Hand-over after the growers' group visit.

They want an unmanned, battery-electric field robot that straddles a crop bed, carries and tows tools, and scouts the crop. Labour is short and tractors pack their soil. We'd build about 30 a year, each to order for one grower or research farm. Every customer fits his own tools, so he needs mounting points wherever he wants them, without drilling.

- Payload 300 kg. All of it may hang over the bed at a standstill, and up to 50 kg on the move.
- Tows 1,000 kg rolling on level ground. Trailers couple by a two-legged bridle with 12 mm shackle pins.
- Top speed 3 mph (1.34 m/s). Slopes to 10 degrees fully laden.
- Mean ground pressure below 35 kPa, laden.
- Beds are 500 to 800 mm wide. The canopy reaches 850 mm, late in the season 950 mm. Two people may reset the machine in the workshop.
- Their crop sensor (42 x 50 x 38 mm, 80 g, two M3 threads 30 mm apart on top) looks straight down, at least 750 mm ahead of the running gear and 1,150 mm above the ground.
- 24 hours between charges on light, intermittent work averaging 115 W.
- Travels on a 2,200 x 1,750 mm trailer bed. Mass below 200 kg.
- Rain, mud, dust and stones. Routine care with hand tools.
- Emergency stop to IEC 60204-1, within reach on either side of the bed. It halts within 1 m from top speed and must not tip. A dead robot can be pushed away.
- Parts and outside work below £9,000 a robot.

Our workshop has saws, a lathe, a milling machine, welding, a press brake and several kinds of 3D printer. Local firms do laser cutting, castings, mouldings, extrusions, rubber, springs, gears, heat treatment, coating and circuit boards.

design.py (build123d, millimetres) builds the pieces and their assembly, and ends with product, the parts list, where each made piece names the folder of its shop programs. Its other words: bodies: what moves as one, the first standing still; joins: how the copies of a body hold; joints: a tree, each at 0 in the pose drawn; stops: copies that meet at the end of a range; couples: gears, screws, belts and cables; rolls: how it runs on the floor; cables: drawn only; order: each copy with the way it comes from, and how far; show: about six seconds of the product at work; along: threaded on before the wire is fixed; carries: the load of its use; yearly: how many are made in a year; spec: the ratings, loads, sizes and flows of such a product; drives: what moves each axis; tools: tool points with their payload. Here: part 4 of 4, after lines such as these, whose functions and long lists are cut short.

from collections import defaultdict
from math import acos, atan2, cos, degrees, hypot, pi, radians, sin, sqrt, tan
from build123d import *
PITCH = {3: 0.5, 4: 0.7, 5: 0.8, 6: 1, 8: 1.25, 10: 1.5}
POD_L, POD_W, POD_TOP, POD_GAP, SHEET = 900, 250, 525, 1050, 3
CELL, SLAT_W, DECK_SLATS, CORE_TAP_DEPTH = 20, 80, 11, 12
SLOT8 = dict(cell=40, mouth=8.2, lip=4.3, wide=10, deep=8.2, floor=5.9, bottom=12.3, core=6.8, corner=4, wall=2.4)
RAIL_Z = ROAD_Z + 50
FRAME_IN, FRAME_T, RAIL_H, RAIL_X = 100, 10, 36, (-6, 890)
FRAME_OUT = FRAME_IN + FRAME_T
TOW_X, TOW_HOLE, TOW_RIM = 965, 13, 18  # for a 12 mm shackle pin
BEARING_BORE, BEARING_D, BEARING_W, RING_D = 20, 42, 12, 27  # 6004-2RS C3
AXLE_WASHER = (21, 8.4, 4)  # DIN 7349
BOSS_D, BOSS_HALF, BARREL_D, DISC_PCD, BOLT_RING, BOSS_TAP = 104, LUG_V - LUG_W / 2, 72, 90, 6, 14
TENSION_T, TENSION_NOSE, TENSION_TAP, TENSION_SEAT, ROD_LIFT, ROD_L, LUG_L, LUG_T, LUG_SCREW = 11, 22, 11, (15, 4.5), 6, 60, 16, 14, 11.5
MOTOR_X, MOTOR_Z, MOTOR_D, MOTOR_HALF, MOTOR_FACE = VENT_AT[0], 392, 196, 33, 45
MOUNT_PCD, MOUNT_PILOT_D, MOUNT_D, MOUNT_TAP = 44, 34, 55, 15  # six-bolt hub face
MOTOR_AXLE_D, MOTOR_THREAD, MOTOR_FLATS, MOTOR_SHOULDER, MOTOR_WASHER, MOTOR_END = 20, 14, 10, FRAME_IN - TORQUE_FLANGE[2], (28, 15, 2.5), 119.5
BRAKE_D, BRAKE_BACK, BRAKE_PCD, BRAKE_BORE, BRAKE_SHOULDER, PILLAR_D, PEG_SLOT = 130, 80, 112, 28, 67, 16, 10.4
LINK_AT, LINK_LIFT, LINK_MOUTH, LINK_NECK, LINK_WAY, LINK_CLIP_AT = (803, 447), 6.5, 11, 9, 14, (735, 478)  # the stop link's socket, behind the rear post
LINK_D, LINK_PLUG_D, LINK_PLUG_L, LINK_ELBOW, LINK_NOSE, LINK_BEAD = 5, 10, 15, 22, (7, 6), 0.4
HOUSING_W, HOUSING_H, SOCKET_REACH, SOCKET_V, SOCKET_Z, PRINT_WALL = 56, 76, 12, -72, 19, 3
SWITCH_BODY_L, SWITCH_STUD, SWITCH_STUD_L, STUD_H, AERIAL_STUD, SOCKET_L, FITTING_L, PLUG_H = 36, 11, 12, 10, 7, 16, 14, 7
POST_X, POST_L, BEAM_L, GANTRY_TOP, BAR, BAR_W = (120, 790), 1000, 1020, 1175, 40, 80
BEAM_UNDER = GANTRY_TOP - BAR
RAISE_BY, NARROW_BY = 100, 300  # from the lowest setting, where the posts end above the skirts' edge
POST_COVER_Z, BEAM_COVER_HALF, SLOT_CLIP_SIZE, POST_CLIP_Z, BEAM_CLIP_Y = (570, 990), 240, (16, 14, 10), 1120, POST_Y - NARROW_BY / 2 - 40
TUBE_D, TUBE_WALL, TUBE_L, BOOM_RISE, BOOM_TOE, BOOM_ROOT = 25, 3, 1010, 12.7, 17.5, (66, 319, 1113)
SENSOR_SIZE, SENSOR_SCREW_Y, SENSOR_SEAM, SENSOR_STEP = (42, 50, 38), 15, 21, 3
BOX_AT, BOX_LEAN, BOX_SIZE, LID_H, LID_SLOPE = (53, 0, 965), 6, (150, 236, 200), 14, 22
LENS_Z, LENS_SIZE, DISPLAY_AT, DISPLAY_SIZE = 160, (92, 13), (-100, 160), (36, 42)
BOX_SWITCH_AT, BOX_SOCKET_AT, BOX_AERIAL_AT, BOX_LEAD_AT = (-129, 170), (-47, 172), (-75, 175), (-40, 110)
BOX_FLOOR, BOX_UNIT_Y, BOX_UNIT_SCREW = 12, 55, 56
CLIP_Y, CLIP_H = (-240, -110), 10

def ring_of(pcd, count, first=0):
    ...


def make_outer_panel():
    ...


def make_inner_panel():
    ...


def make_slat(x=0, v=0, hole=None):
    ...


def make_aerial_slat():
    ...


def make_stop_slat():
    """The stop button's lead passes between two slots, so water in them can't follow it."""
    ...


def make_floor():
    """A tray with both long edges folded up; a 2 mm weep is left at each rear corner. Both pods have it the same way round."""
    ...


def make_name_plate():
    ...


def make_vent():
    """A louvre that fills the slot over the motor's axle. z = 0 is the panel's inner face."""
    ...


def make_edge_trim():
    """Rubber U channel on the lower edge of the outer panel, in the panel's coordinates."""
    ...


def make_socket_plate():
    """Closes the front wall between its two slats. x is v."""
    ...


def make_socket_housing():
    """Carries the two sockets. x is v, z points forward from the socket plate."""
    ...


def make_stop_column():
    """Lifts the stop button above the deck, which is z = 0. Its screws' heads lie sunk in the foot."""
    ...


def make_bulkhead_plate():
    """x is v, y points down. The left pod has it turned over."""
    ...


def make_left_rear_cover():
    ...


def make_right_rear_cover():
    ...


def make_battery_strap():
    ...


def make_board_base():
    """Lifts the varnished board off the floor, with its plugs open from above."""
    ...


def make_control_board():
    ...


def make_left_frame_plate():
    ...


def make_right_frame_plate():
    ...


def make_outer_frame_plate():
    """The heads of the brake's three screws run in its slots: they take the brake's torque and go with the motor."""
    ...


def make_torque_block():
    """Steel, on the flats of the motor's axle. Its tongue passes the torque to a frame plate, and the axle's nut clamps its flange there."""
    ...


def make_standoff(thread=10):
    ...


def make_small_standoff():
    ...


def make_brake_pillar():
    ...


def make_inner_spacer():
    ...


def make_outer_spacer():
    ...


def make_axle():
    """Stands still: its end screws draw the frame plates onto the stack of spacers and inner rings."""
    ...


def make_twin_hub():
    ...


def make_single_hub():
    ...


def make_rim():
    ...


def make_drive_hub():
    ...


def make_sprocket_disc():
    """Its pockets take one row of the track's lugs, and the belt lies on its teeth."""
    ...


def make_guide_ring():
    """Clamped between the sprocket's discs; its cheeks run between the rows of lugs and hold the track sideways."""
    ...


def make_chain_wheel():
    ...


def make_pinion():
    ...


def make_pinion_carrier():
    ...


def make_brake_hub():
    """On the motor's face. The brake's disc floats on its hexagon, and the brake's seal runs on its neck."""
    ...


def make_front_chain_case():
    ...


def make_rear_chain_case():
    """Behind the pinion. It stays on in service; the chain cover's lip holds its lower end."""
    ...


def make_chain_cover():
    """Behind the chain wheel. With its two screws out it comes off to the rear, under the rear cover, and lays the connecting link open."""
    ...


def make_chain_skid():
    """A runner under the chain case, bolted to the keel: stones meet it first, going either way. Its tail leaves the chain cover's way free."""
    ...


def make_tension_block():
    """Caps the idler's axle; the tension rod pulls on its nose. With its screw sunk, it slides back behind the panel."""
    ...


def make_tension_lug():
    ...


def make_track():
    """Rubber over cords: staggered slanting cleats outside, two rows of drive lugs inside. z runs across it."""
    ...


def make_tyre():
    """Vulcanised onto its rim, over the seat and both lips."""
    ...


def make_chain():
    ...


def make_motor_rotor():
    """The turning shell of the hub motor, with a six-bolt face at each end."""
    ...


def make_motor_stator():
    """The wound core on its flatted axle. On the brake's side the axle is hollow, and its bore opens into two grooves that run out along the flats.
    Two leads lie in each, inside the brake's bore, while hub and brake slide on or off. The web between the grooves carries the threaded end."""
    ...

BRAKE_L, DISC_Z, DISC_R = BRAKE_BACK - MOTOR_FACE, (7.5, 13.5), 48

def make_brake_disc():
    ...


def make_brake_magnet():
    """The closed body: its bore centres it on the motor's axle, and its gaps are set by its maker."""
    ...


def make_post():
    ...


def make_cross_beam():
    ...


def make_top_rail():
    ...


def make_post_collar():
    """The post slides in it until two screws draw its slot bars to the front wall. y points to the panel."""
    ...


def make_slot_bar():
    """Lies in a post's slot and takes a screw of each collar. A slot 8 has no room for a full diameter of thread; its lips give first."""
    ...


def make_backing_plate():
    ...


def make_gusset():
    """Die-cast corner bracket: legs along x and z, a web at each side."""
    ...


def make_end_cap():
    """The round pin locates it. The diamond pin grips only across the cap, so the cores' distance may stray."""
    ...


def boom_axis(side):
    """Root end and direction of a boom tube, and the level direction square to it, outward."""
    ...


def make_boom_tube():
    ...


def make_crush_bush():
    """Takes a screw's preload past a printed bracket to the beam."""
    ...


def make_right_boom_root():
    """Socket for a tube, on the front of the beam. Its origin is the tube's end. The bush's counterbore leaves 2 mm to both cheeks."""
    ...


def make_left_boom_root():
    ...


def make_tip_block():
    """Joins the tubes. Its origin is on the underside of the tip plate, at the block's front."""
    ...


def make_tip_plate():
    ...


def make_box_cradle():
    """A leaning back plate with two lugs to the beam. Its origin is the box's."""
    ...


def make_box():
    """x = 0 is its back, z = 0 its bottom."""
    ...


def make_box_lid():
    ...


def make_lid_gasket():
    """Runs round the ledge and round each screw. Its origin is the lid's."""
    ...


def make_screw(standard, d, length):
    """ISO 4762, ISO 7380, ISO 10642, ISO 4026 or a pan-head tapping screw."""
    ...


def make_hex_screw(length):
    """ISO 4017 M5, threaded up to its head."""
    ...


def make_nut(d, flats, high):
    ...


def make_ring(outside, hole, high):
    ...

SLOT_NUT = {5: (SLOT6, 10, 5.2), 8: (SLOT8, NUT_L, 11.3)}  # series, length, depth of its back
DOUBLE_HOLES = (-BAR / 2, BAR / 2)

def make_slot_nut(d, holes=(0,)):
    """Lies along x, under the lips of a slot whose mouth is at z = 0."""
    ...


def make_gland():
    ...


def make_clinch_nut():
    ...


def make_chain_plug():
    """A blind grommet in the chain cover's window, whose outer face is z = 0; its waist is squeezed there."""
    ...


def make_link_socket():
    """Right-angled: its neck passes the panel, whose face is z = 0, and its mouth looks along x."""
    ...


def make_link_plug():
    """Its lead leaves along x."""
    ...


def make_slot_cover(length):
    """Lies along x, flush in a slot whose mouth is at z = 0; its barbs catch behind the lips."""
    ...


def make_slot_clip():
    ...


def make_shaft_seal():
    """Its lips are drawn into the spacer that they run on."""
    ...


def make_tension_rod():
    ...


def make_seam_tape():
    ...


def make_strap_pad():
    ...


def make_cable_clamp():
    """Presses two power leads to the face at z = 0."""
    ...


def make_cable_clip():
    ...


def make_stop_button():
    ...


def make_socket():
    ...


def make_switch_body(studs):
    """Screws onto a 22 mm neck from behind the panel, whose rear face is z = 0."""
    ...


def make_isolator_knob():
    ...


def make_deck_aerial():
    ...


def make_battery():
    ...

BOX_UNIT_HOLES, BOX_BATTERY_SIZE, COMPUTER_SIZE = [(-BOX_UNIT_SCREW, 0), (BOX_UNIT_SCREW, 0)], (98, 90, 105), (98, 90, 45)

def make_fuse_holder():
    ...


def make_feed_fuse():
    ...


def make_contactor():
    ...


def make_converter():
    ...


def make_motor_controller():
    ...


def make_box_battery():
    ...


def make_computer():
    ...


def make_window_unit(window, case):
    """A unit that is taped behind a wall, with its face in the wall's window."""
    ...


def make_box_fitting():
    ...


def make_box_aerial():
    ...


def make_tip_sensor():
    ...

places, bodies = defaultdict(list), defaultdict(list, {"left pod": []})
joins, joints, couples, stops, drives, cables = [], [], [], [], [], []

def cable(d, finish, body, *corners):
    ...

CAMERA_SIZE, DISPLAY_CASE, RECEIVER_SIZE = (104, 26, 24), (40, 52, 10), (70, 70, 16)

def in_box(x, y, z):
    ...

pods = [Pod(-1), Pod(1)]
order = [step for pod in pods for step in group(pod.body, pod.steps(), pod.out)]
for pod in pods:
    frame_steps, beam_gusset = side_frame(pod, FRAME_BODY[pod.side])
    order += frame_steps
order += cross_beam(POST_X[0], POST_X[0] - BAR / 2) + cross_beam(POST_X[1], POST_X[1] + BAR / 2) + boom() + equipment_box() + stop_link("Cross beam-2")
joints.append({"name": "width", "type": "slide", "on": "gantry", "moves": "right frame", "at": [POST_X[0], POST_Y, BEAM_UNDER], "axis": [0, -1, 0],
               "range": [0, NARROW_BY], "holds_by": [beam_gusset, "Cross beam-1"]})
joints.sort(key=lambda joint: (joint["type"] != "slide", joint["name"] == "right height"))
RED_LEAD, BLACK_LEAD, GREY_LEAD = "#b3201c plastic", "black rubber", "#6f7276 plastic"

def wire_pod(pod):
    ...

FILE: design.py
def wire_box():
    deep, wide, high = BOX_SIZE
    lead = lambda d, finish, *corners: cable(d, finish, "gantry", *(in_box(*c) for c in corners))
    battery, computer, fitting = BOX_FLOOR + BOX_BATTERY_SIZE[2], BOX_FLOOR + COMPUTER_SIZE[2], wide / 2 - FITTING_L
    (switch_x, switch_z), (socket_x, socket_z), (aerial_x, aerial_z) = BOX_SWITCH_AT, BOX_SOCKET_AT, BOX_AERIAL_AT
    lead(3, RED_LEAD, (-115, 35, battery), (-115, 35, battery + 18), (switch_x, -72, battery + 18), (switch_x, -72, switch_z + 2), (switch_x, -fitting, switch_z + 2))
    lead(3, RED_LEAD, (switch_x, -fitting, switch_z - 2), (switch_x, -86, switch_z - 2), (-115, -86, computer))
    lead(3, BLACK_LEAD, (-100, 30, battery), (-100, 30, battery + 14), (-100, -25, battery + 14), (-100, -25, computer))
    lead(4, GREY_LEAD, (socket_x, -fitting, socket_z), (socket_x, 60, socket_z), (socket_x, 60, battery))
    lead(4, GREY_LEAD, (PRINT_WALL - deep + CAMERA_SIZE[2], -40, LENS_Z), (-88, -40, LENS_Z), (-88, -40, computer))
    lead(3, GREY_LEAD, (DISPLAY_AT[0], PRINT_WALL - wide / 2 + DISPLAY_CASE[2], DISPLAY_AT[1]), (DISPLAY_AT[0], -75, DISPLAY_AT[1]), (DISPLAY_AT[0], -75, computer))
    lead(4, GREY_LEAD, (-62, -25, high + LID_H - PRINT_WALL - RECEIVER_SIZE[2]), (-62, -25, computer))
    lead(3, BLACK_LEAD, (aerial_x, fitting, aerial_z), (aerial_x, -55, aerial_z), (aerial_x, -55, computer))
    root, along, _ = boom_axis(-1)  # the tip sensor's lead runs through the left tube and under the beam
    clipped = [Vector(POST_X[0], y, BEAM_UNDER - CLIP_H / 2) for y in (CLIP_Y[0] - 30, CLIP_Y[1] + 30)]
    cable(5, BLACK_LEAD, "gantry", root + along * (TUBE_L + 8), root - along * 70, *clipped,
          in_box(50, *BOX_LEAD_AT), in_box(-36, *BOX_LEAD_AT), in_box(-36, BOX_LEAD_AT[0], computer))


left_link, right_link = (wire_pod(pod) for pod in pods)
cables.append({"d": LINK_D, "finish": BLACK_LEAD, "through": left_link + [[body, place, [-c for c in way]] for body, place, way in right_link[::-1]]})
wire_box()

# Every machine screw and the motors' axle nuts are fitted with medium-strength threadlocker.
SCREW_STANDARDS = {"Cap": "ISO4762", "Button": "ISO7380", "Countersunk": "ISO10642", "Set": "ISO4026", "Hex": "ISO4017", "Tapping": "TAPPING"}
SCREWS = {name: (SCREW_STANDARDS[name.split()[0]], name.split()[2]) for name in places if " screw " in name}


def copies(name, part=None):
    if part is None:
        d, length = map(float, SCREWS[name][1].lstrip("M").split("x"))
        part = make_screw(SCREWS[name][0], d, length)
    return [place * part for place in places[name]]


if __name__ == "__main__":
    assembly = Compound(children=[
        *copies("Outer panel", make_outer_panel()),  # Outer panel
        *copies("Inner panel", make_inner_panel()),  # Inner panel
        *copies("Slat", make_slat()),  # Slat
        *copies("Aerial slat", make_aerial_slat()),  # Aerial slat
        *copies("Stop slat", make_stop_slat()),  # Stop slat
        *copies("Seam tape", make_seam_tape()),  # Seam tape
        *copies("Floor", make_floor()),  # Floor
        *copies("Name plate", make_name_plate()),  # Name plate
        *copies("Vent", make_vent()),  # Vent
        *copies("Edge trim", make_edge_trim()),  # Edge trim
        *copies("Socket plate", make_socket_plate()),  # Socket plate
        *copies("Socket housing", make_socket_housing()),  # Socket housing
        *copies("Stop column", make_stop_column()),  # Stop column
        *copies("Bulkhead plate", make_bulkhead_plate()),  # Bulkhead plate
        *copies("Left rear cover", make_left_rear_cover()),  # Left rear cover
        *copies("Right rear cover", make_right_rear_cover()),  # Right rear cover
        *copies("Battery strap", make_battery_strap()),  # Battery strap
        *copies("Strap pad", make_strap_pad()),  # Strap pad
        *copies("Board base", make_board_base()),  # Board base
        *copies("Control board", make_control_board()),  # Control board
        *copies("Link socket", make_link_socket()),  # Link socket
        *copies("Link plug", make_link_plug()),  # Link plug
        *copies("Left frame plate", make_left_frame_plate()),  # Left frame plate
        *copies("Right frame plate", make_right_frame_plate()),  # Right frame plate
        *copies("Outer frame plate", make_outer_frame_plate()),  # Outer frame plate
        *copies("Standoff", make_standoff()),  # Standoff
        *copies("Small standoff", make_small_standoff()),  # Small standoff
        *copies("Axle", make_axle()),  # Axle
        *copies("Inner spacer", make_inner_spacer()),  # Inner spacer
        *copies("Outer spacer", make_outer_spacer()),  # Outer spacer
        *copies("Bearing inner ring", make_ring(RING_D, BEARING_BORE, BEARING_W)),  # Bearing inner ring
        *copies("Bearing outer ring", make_ring(BEARING_D, RING_D + 0.2, BEARING_W)),  # Bearing outer ring
        *copies("Shaft seal", make_shaft_seal()),  # Shaft seal
        *copies("Twin hub", make_twin_hub()),  # Twin hub
        *copies("Single hub", make_single_hub()),  # Single hub
        *copies("Rim", make_rim()),  # Rim
        *copies("Tyre", make_tyre()),  # Tyre
        *copies("Drive hub", make_drive_hub()),  # Drive hub
        *copies("Sprocket disc", make_sprocket_disc()),  # Sprocket disc
        *copies("Guide ring", make_guide_ring()),  # Guide ring
        *copies("Track", make_track()),  # Track
        *copies("Tension block", make_tension_block()),  # Tension block
        *copies("Tension lug", make_tension_lug()),  # Tension lug
        *copies("Tension rod", make_tension_rod()),  # Tension rod
        *copies("Chain wheel", make_chain_wheel()),  # Chain wheel
        *copies("Chain", make_chain()),  # Chain
        *copies("Front chain case", make_front_chain_case()),  # Front chain case
        *copies("Rear chain case", make_rear_chain_case()),  # Rear chain case
        *copies("Chain cover", make_chain_cover()),  # Chain cover
        *copies("Chain plug", make_chain_plug()),  # Chain plug
        *copies("Chain skid", make_chain_skid()),  # Chain skid
        *copies("Pinion", make_pinion()),  # Pinion
        *copies("Pinion carrier", make_pinion_carrier()),  # Pinion carrier
        *copies("Motor stator", make_motor_stator()),  # Motor stator
        *copies("Motor rotor", make_motor_rotor()),  # Motor rotor
        *copies("Torque block", make_torque_block()),  # Torque block
        *copies("Brake hub", make_brake_hub()),  # Brake hub
        *copies("Brake disc", make_brake_disc()),  # Brake disc
        *copies("Brake magnet", make_brake_magnet()),  # Brake magnet
        *copies("Brake pillar", make_brake_pillar()),  # Brake pillar
        *copies("Battery", make_battery()),  # Battery
        *copies("Fuse holder", make_fuse_holder()),  # Fuse holder
        *copies("Feed fuse", make_feed_fuse()),  # Feed fuse
        *copies("Contactor", make_contactor()),  # Contactor
        *copies("Converter", make_converter()),  # Converter
        *copies("Motor controller", make_motor_controller()),  # Motor controller
        *copies("Stop button", make_stop_button()),  # Stop button
        *copies("Stop contact block", make_switch_body(studs=False)),  # Stop contact block
        *copies("Isolator knob", make_isolator_knob()),  # Isolator knob
        *copies("Isolator", make_switch_body(studs=True)),  # Isolator
        *copies("Charge socket", make_socket()),  # Charge socket
        *copies("Tool socket", make_socket()),  # Tool socket
        *copies("Cable clamp", make_cable_clamp()),  # Cable clamp
        *copies("Cable clip", make_cable_clip()),  # Cable clip
        *copies("Deck aerial", make_deck_aerial()),  # Deck aerial
        *copies("Gland", make_gland()),  # Gland
        *copies("Post collar", make_post_collar()),  # Post collar
        *copies("Slot bar", make_slot_bar()),  # Slot bar
        *copies("Backing plate", make_backing_plate()),  # Backing plate
        *copies("Post", make_post()),  # Post
        *copies("Cross beam", make_cross_beam()),  # Cross beam
        *copies("Top rail", make_top_rail()),  # Top rail
        *copies("Gusset", make_gusset()),  # Gusset
        *copies("End cap", make_end_cap()),  # End cap
        *copies("Post slot cover", make_slot_cover(POST_COVER_Z[1] - POST_COVER_Z[0])),  # Post slot cover
        *copies("Beam slot cover", make_slot_cover(2 * BEAM_COVER_HALF)),  # Beam slot cover
        *copies("Slot clip", make_slot_clip()),  # Slot clip
        *copies("Boom tube", make_boom_tube()),  # Boom tube
        *copies("Left boom root", make_left_boom_root()),  # Left boom root
        *copies("Right boom root", make_right_boom_root()),  # Right boom root
        *copies("Crush bush", make_crush_bush()),  # Crush bush
        *copies("Tip block", make_tip_block()),  # Tip block
        *copies("Tip plate", make_tip_plate()),  # Tip plate
        *copies("Tip sensor", make_tip_sensor()),  # Tip sensor
        *copies("Box cradle", make_box_cradle()),  # Box cradle
        *copies("Box", make_box()),  # Box
        *copies("Box lid", make_box_lid()),  # Box lid
        *copies("Lid gasket", make_lid_gasket()),  # Lid gasket
        *copies("Box battery", make_box_battery()),  # Box battery
        *copies("Computer", make_computer()),  # Computer
        *copies("Camera", make_window_unit(LENS_SIZE, CAMERA_SIZE)),  # Camera
        *copies("Display", make_window_unit(DISPLAY_SIZE, DISPLAY_CASE)),  # Display
        *copies("Satellite receiver", make_window_unit(None, RECEIVER_SIZE)),  # Satellite receiver
        *copies("Box switch", make_box_fitting()),  # Box switch
        *copies("Box socket", make_box_fitting()),  # Box socket
        *copies("Box aerial", make_box_aerial()),  # Box aerial
        *copies("Slot nut M5", make_slot_nut(5)),  # Slot nut M5
        *copies("Slot nut M8", make_slot_nut(8)),  # Slot nut M8
        *copies("Double nut M8", make_slot_nut(8, DOUBLE_HOLES)),  # Double nut M8
        *copies("Clinch nut", make_clinch_nut()),  # Clinch nut
        *copies("Lock nut", make_nut(6, 10, 3.2)),  # Lock nut
        *copies("Nut M6", make_nut(6, 10, 5.2)),  # Nut M6
        *copies("Nut M10", make_nut(10, 16, 5)),  # Nut M10
        *copies("Axle nut", make_nut(MOTOR_THREAD, 21, 7)),  # Axle nut
        *copies("Nut M16", make_nut(16, 22, 5)),  # Nut M16
        *copies("Axle washer", make_ring(*AXLE_WASHER)),  # Axle washer
        *copies("Washer M10", make_ring(20, 10.5, 2)),  # Washer M10
        *copies("Washer M14", make_ring(*MOTOR_WASHER)),  # Washer M14
        *copies("Hex screw M5x12", make_hex_screw(12)),  # Hex screw M5x12
        *copies("Button screw M3x8"),  # Button screw M3x8
        *copies("Button screw M4x6"),  # Button screw M4x6
        *copies("Button screw M4x8"),  # Button screw M4x8
        *copies("Button screw M5x8"),  # Button screw M5x8
        *copies("Button screw M5x12"),  # Button screw M5x12
        *copies("Button screw M5x30"),  # Button screw M5x30
        *copies("Button screw M8x16"),  # Button screw M8x16
        *copies("Button screw M8x20"),  # Button screw M8x20
        *copies("Button screw M8x25"),  # Button screw M8x25
        *copies("Countersunk screw M8x35"),  # Countersunk screw M8x35
        *copies("Cap screw M5x16"),  # Cap screw M5x16
        *copies("Cap screw M5x20"),  # Cap screw M5x20
        *copies("Cap screw M5x25"),  # Cap screw M5x25
        *copies("Cap screw M5x60"),  # Cap screw M5x60
        *copies("Cap screw M6x16"),  # Cap screw M6x16
        *copies("Cap screw M6x25"),  # Cap screw M6x25
        *copies("Cap screw M6x30"),  # Cap screw M6x30
        *copies("Cap screw M8x20"),  # Cap screw M8x20
        *copies("Cap screw M10x30"),  # Cap screw M10x30
        *copies("Set screw M5x25"),  # Set screw M5x25
        *copies("Set screw M8x10"),  # Set screw M8x10
        *copies("Tapping screw 2.9x9.5"),  # Tapping screw 2.9x9.5
        *copies("Tapping screw 3.5x13"),  # Tapping screw 3.5x13
        *copies("Tapping screw 4.2x13"),  # Tapping screw 4.2x13
        *copies("Tapping screw 4.8x19"),  # Tapping screw 4.8x19
        *copies("Tapping screw 4.8x22"),  # Tapping screw 4.8x22
    ])


# ---------------------------------------------------------------- the product

SHEET_ALLOY, BAR_ALLOY, PROFILE_ALLOY = "aluminium 5052-H32", "aluminium 6061-T6", "aluminium 6063-T6"
WHITE, BLACK, ANODISED, BRIGHT, BLACK_PLASTIC = "#e4e7ea paint", "#17171a paint", "black anodised", "aluminium", "#18181a plastic"

MADE = {
    **dict.fromkeys(("Outer panel", "Inner panel", "Name plate"), (SHEET_ALLOY, WHITE)),
    **dict.fromkeys(("Floor", "Socket plate", "Bulkhead plate", "Battery strap", "Backing plate"), (SHEET_ALLOY, BRIGHT)),
    **dict.fromkeys(("Left rear cover", "Right rear cover", "Tip plate"), (SHEET_ALLOY, BLACK)),
    **dict.fromkeys(("Slat", "Aerial slat", "Stop slat", "Post", "Cross beam", "Top rail", "Boom tube"), (PROFILE_ALLOY, ANODISED)),
    **dict.fromkeys(("Post collar", "Twin hub", "Single hub", "Drive hub", "Sprocket disc", "Outer spacer", "Tension lug", "Brake hub"), (BAR_ALLOY, ANODISED)),
    **dict.fromkeys(("Rim", "Standoff", "Small standoff", "Inner spacer", "Brake pillar", "Pinion carrier", "Tension block", "Crush bush"), (BAR_ALLOY, BRIGHT)),
    **dict.fromkeys(("Vent", "Socket housing", "Stop column", "Board base", "Guide ring", "Front chain case", "Rear chain case", "Left boom root", "Right boom root", "Tip block", "Box cradle"), ("PA12", BLACK_PLASTIC)),
    **dict.fromkeys(("Box", "Box lid"), ("PA12", "#e6e9ef plastic")),
    **dict.fromkeys(("Chain wheel", "Pinion", "Torque block"), ("steel C45", "zinc steel")),
    **dict.fromkeys(("Left frame plate", "Right frame plate", "Outer frame plate"), ("aluminium 7075-T6", ANODISED)),
    "Lid gasket": ("foam", "black rubber"),
    "Tyre": ("rubber NR", "black rubber"),
    "Slot bar": ("stainless steel 304", "stainless steel"),
    "Axle": ("stainless steel 303", "stainless steel"),
    "Control board": ("FR4", "green plastic"),
    "Chain cover": ("PA12", BLACK_PLASTIC),
    "Chain skid": (BAR_ALLOY, ANODISED),
}


def thread(male, d, pitch, start, end, x=0, y=0):
    return {"male": male, "d": d, "pitch": pitch, "from": [x, y, start], "to": [x, y, end]}


def unit(what, finish, material, grams, *threads):
    return {"bought": what, "finish": finish, "material": material, "grams": grams, **({"threads": list(threads)} if threads else {})}


def stainless(what):
    return {"bought": what, "finish": "stainless steel", "material": "stainless steel 304"}


MOTOR = "brushless direct-drive hub motor 48 V, 30 Nm rated, 60 Nm and 5.5 kW peak, IP65, with 16 mm2 phase leads in a grooved axle, Hall sensors and thermistor"
BRAKE = "enclosed spring-applied holding brake 30 Nm, IP65, floating disc for a 51 mm hexagon, released at 12 V 24 W and held down to 6 V, coil fed by two leads behind a diode each"
STOP = "emergency stop button 22 mm, IP65, twist release, sealed block with three normally closed contacts 10 A"
ISOLATOR = "battery isolator switch 60 V 125 A, IP65"
BOUGHT = {
    "Track": unit("rubber track belt 150 x 60 x 36, two rows of lugs", "black rubber", "rubber NR", 6500),
    "Shaft seal": unit("double-lip shaft seal 26 x 42 x 7", "black rubber", "rubber NBR", 11),
    "Seam tape": unit("self-adhesive closed-cell EPDM foam tape 5 x 1", "black rubber", "foam", 0.2),
    "Strap pad": unit("self-adhesive closed-cell EPDM foam tape 30 x 5", "black rubber", "foam", 4),
    "Edge trim": unit("EPDM clip-on edge trim for 3 mm sheet, 1.3 m", "black rubber", "rubber EPDM", 70),
    "Chain": unit("roller chain 415H, 66 links, nickel-plated", "steel", "steel C45", 460),
    "Motor stator": unit(MOTOR, "steel", "steel C45", 3900, *[thread(True, MOTOR_THREAD, 1.5, way * FRAME_OUT, way * MOTOR_END) for way in (-1, 1)]),
    "Motor rotor": unit(MOTOR, BLACK, BAR_ALLOY, 3100, *[thread(False, 5, PITCH[5], way * MOTOR_FACE, way * (MOTOR_FACE - MOUNT_TAP), *spot) for way in (-1, 1) for spot in ring_of(MOUNT_PCD, BOLT_RING)]),
    "Brake disc": unit(BRAKE, "steel", BAR_ALLOY, 150),
    "Brake magnet": unit(BRAKE, BLACK, "mild steel S235", 1950, *[thread(False, 6, PITCH[6], BRAKE_L, BRAKE_L - 15, *spot) for spot in ring_of(BRAKE_PCD, 3)]),
    "Bearing inner ring": {"bought": "BEARING 6004"},
    "Bearing outer ring": {"bought": "BEARING 6004"},
    "Battery": unit("LiFePO4 battery 51.2 V 30 Ah, 120 A peak, IP65, with protection board, thermistor and fused 10 A charge port", "#2b3f66 plastic", "ABS V0", 13000),
    "Fuse holder": unit("sealed fuse holder with 100 A 58 V slow fuse", BLACK_PLASTIC, "PBT-GF30 V0", 70),
    "Feed fuse": unit("sealed fuse holder with 5 A 58 V fuse", BLACK_PLASTIC, "PBT-GF30 V0", 30),
    "Contactor": unit("sealed contactor 150 A with precharge resistor, coil 12 V 6 W, held down to 6 V", BLACK_PLASTIC, "PBT-GF30 V0", 190),
    "Converter": unit("DC-DC converter 48 V to 12 V 10 A, sealed, short-circuit proof", BRIGHT, "aluminium A380", 300),
    "Motor controller": unit("sealed brushless motor controller 48 V, 110 A battery and 150 A phase at peak, CAN, quick-stop input, brake chopper with 1 kJ resistor", BLACK, "aluminium A380", 1200),
    "Stop button": unit(STOP, "#e0262c plastic", "PC", 45, thread(True, 22, 1.5, 0, -12)),
    "Stop contact block": unit(STOP, BLACK_PLASTIC, "PC V0", 30, thread(False, 22, 1.5, 0, -12)),
    "Isolator knob": unit(ISOLATOR, "#d0262c plastic", "PC", 30, thread(True, 22, 1.5, 0, -12)),
    "Isolator": unit(ISOLATOR, BLACK_PLASTIC, "PBT-GF30 V0", 130, thread(False, 22, 1.5, 0, -12)),
    **{f"{use} socket": unit(f"{poles}-pole panel socket M16, IP68, 10 A, with cap", "#1f6fd0 plastic", "PA6", 15, thread(True, 16, 1.5, 0, -SOCKET_L))
       for use, poles in (("Charge", "two"), ("Tool", "six"))},
    "Link socket": unit("right-angle panel socket, size M8 snap-in, four-pole, 3 A, IP65, M10 neck, with 1.2 m pigtail", BLACK_PLASTIC, "PA6", 10, thread(True, 10, 1, 0, -LINK_NECK)),
    "Link plug": unit("right-angle plug, size M8 snap-in, four-pole, 3 A, IP65, moulded on a lead of two screened pairs", BLACK_PLASTIC, "TPU", 5),
    "Chain plug": unit("oblong blind grommet 32 x 12 for a 2.5 mm wall", "black rubber", "rubber NBR", 2),
    **{f"{bar} slot cover": {**unit(f"snap-in cover strip for slot 8, cut to {length} mm", BLACK_PLASTIC, "PP", grams), "flexible": True}
       for bar, length, grams in (("Post", POST_COVER_Z[1] - POST_COVER_Z[0], 6), ("Beam", 2 * BEAM_COVER_HALF, 7))},
    "Slot clip": unit("snap-in cable clip for slot 8 and a 5 mm lead", BLACK_PLASTIC, "PA6", 2),
    "Cable clamp": unit("twin saddle clamp for 7 mm leads", BLACK_PLASTIC, "PA6-GF30", 6),
    "Cable clip": unit("self-adhesive cable clip 19 x 19 for a 5 mm lead", BLACK_PLASTIC, "PA6", 1),
    "Clinch nut": {"bought": "CLINCH M4"},
    "Deck aerial": unit("2.4 GHz puck aerial, stud mount", BLACK_PLASTIC, "ASA", 30, thread(True, 10, 1, -10, -CELL - AERIAL_STUD)),
    "Gland": {"bought": "GLAND M16"},
    "Nut M16": unit("gland lock nut M16x1.5, 22 across flats", BLACK_PLASTIC, "PA6", 2, thread(False, 16, 1.5, 0, 5)),
    "Gusset": unit("die-cast corner bracket 40 x 80 for slot 8", "#9a9c9c paint", "aluminium A380", 120),
    "End cap": unit("end cap 40 x 80 for slot 8", BLACK_PLASTIC, "PA6-GF30", 14),
    "Tip sensor": unit("crop reflectance sensor, USB 5 V 0.5 W, IP67", "#d9dde2 plastic", "ASA", 80, *[thread(False, 3, PITCH[3], 0, -7, 0, y) for y in (-SENSOR_SCREW_Y, SENSOR_SCREW_Y)]),
    "Box battery": unit("LiFePO4 battery 12.8 V 12 Ah, with protection board, fuse and thermistor", "#2b3f66 plastic", "ABS V0", 1350),
    "Computer": unit("fanless computer 12 V 3 W with radio and inertial unit", BRIGHT, BAR_ALLOY, 350),
    "Camera": unit("stereo camera, USB 5 V 1 W", BLACK_PLASTIC, "PC", 75),
    "Display": unit("status display, USB 5 V 0.2 W", BLACK_PLASTIC, "PC", 20),
    "Satellite receiver": unit("RTK satellite receiver with patch aerial, USB 5 V 0.6 W", BLACK_PLASTIC, "PC", 90),
    "Box switch": unit("latching push switch M10, 12 V 3 A, IP65", BLACK_PLASTIC, "PA6", 6, thread(True, 10, 1, 0, -FITTING_L)),
    "Box socket": unit("charging socket M10, 3 A, with cap", BLACK_PLASTIC, "PA6", 6, thread(True, 10, 1, 0, -FITTING_L)),
    "Box aerial": unit("2.4 GHz swivel aerial, bulkhead mount", "#a9a0a0 plastic", "ASA", 12, thread(True, 10, 1, 0, -FITTING_L)),
    **{f"Slot nut M{d}": unit(f"T-slot nut M{d} for slot {slot}, black zinc-nickel", BLACK, "mild steel S235", grams, thread(False, d, PITCH[d], -SLOT_NUT[d][0]["lip"], -SLOT_NUT[d][2]))
       for d, slot, grams in ((5, 6, 2), (8, 8, 17))},
    "Double nut M8": unit("double T-slot nut 2 x M8 at 40 for slot 8, black zinc-nickel", BLACK, "mild steel S235", 55,
                          *[thread(False, 8, PITCH[8], -SLOT8["lip"], -SLOT_NUT[8][2], x) for x in DOUBLE_HOLES]),
    "Tension rod": stainless(f"ROD M6x{ROD_L}"),
    "Lock nut": stainless("ISO4035 M6"),
    "Nut M6": stainless("ISO4032 M6"),
    "Nut M10": stainless("ISO4035 M10x1"),
    "Axle nut": stainless("ISO4035 M14x1.5"),
    "Axle washer": unit("heavy washer DIN 7349 M8", "stainless steel", "stainless steel 304", 9),
    "Washer M10": stainless("ISO7089 M10"),
    "Washer M14": stainless("ISO7089 M14"),
    **{name: stainless(f"{standard} {size}") for name, (standard, size) in SCREWS.items()},
}

PAYLOAD_KG, TRACK_PULL = 300, 1350
PAYLOAD_N = round(PAYLOAD_KG * 9.81)

product = {
    "name": "Tracked field robot with gantry and sensor boom",
    "yearly": 30,
    "pieces": {**{name: {"folder": name.lower().replace(" ", "_"), "material": material, "finish": finish} for name, (material, finish) in MADE.items()}, **BOUGHT},
    "bodies": dict(bodies),
    "joins": joins,
    # Track and chain tension are set in slots and then clamped; they are drawn as set, without joints
    "joints": joints,
    "stops": stops,
    "couples": couples,
    "drives": drives,
    # It runs on its tracks, 540 mm for a turn of the sprockets, and steers by their difference in speed.
    "rolls": {"along": [-1, 0, 0], "wheels": [[f"{pod.word} track", pod.discs[0]] for pod in pods]},
    # The 300 kg ride on the two decks; the cross beams bear them all at a standstill, and 60 kg of them on the move.
    # With any such load and at any height it tips, by estimate, at 0.37 g or more. Every stop is ramped at 0.12 g (1.14 s and 0.76 m from top speed), which it bears
    # on slopes to 13 degrees; loaded, the controllers ramp down at that pitch. The brakes, 1400 N together, drop only after the ramp.
    "tools": [{"on": pod.deck[DECK_SLATS // 2], "at": list(pod.at(POD_L / 2, 0, POD_TOP)), "payload_kg": PAYLOAD_KG / 2} for pod in pods],
    "carries": [{"on": [slat for pod in pods for slat in pod.deck], "newtons": PAYLOAD_N}],
    # Each pod has its own supply, and the pods and the box talk by radio.
    # 51.2 V, 110 A peak: battery, 100 A slow fuse, isolator, contactor, motor controller, on 16 mm2 leads. The two-pole front socket charges the battery at 10 A.
    # 12 V, 10 A: the converter, fed from the contactor's input through a 5 A fuse, to the control board. The board makes 3.3 V, 1 A, for its radio module and CAN driver.
    # Held 12 V, 2.7 A: behind a diode, a 1.5 F store on the board keeps brake, contactor, delay relay and processor above 8 V for 1.6 s when the supply fails.
    # Motor: the motor controller, 75 A a phase rated and 150 A at peak, by three 16 mm2 leads into the axle; Hall sensors and thermistor by a 4 mm lead. The board commands it over CAN.
    #   When its hard-wired RUN input opens, it ramps to a stand and holds there; without the battery it lives on the motor's current and brakes into its resistor.
    # Brake, 12 V 2 A, and contactor coil, 12 V 0.5 A: through the delay relay, then a short-circuit-proof MOSFET switch on the board for the contactor and for each of the brake's
    #   two leads, with a diode across each coil. At every start the board feeds the brake by one lead at a time and reads the current; the robot drives only if both carry it.
    # Stop, category 1 of IEC 60204-1, with no processor in the way: RUN opens at once, and 1.4 to 2.4 s later the delay relay opens the contactor and sets the brake.
    # Stop link, 12 V 35 mA each way, two screened pairs, crossed: each pod feeds the other's link relay from its own supply, through its own button, link relay and delay relay.
    #   So either button, a lost supply, a dead processor, link relay or delay relay, or an open or crushed link stops both pods, and they stay down until a start pulse.
    #   Each screen lies on its pair's return, so a crush shorts the feed. The processors watch RUN, the delayed rail and the motor's current (for a dragging brake),
    #   and compare them by radio every 200 ms as a second channel.
    # Stop buttons, three contacts each: the first feeds RUN and the outgoing pair, the second lies in the incoming pair, the third in the rescue feed.
    # Tool socket (six-pole, so the charger doesn't fit): 12 V 2 A through a fuse, CAN, and the rescue pair, where any 12 V battery releases the brake to push a dead robot.
    #   It passes its own fuse, a diode against reversal and the stop button, to a two-pole changeover relay that leaves both pins open while the pod has power.
    # Box, 12.8 V, 0.4 A: its battery, through the switch to the computer, whose USB ports (5 V) feed camera, display, satellite receiver and tip sensor.
    "cables": cables,
    "order": order,
    "show": [{"move": {"roll": 1000}, "seconds": 2},
             {"move": {"width": NARROW_BY, "left height": RAISE_BY, "right height": RAISE_BY}, "seconds": 1},
             {"move": {"roll": 0}, "seconds": 2},
             {"move": {"width": 0, "left height": 0, "right height": 0}, "seconds": 1}],
    "spec": {"grams": 145000,
             "volts": 51.2, "run_hours": 24,  # on light, intermittent work of 115 W
             "loads": [{"on": beam, "newtons": PAYLOAD_N / 2, "way": [0, 0, -1]} for beam in ("Cross beam-1", "Cross beam-2")]
             + [{"on": pod.tow_plate, "newtons": TRACK_PULL, "way": [1, 0, 0], "at": list(pod.at(TOW_X, -FRAME_IN - FRAME_T / 2, RAIL_Z))} for pod in pods]},
}
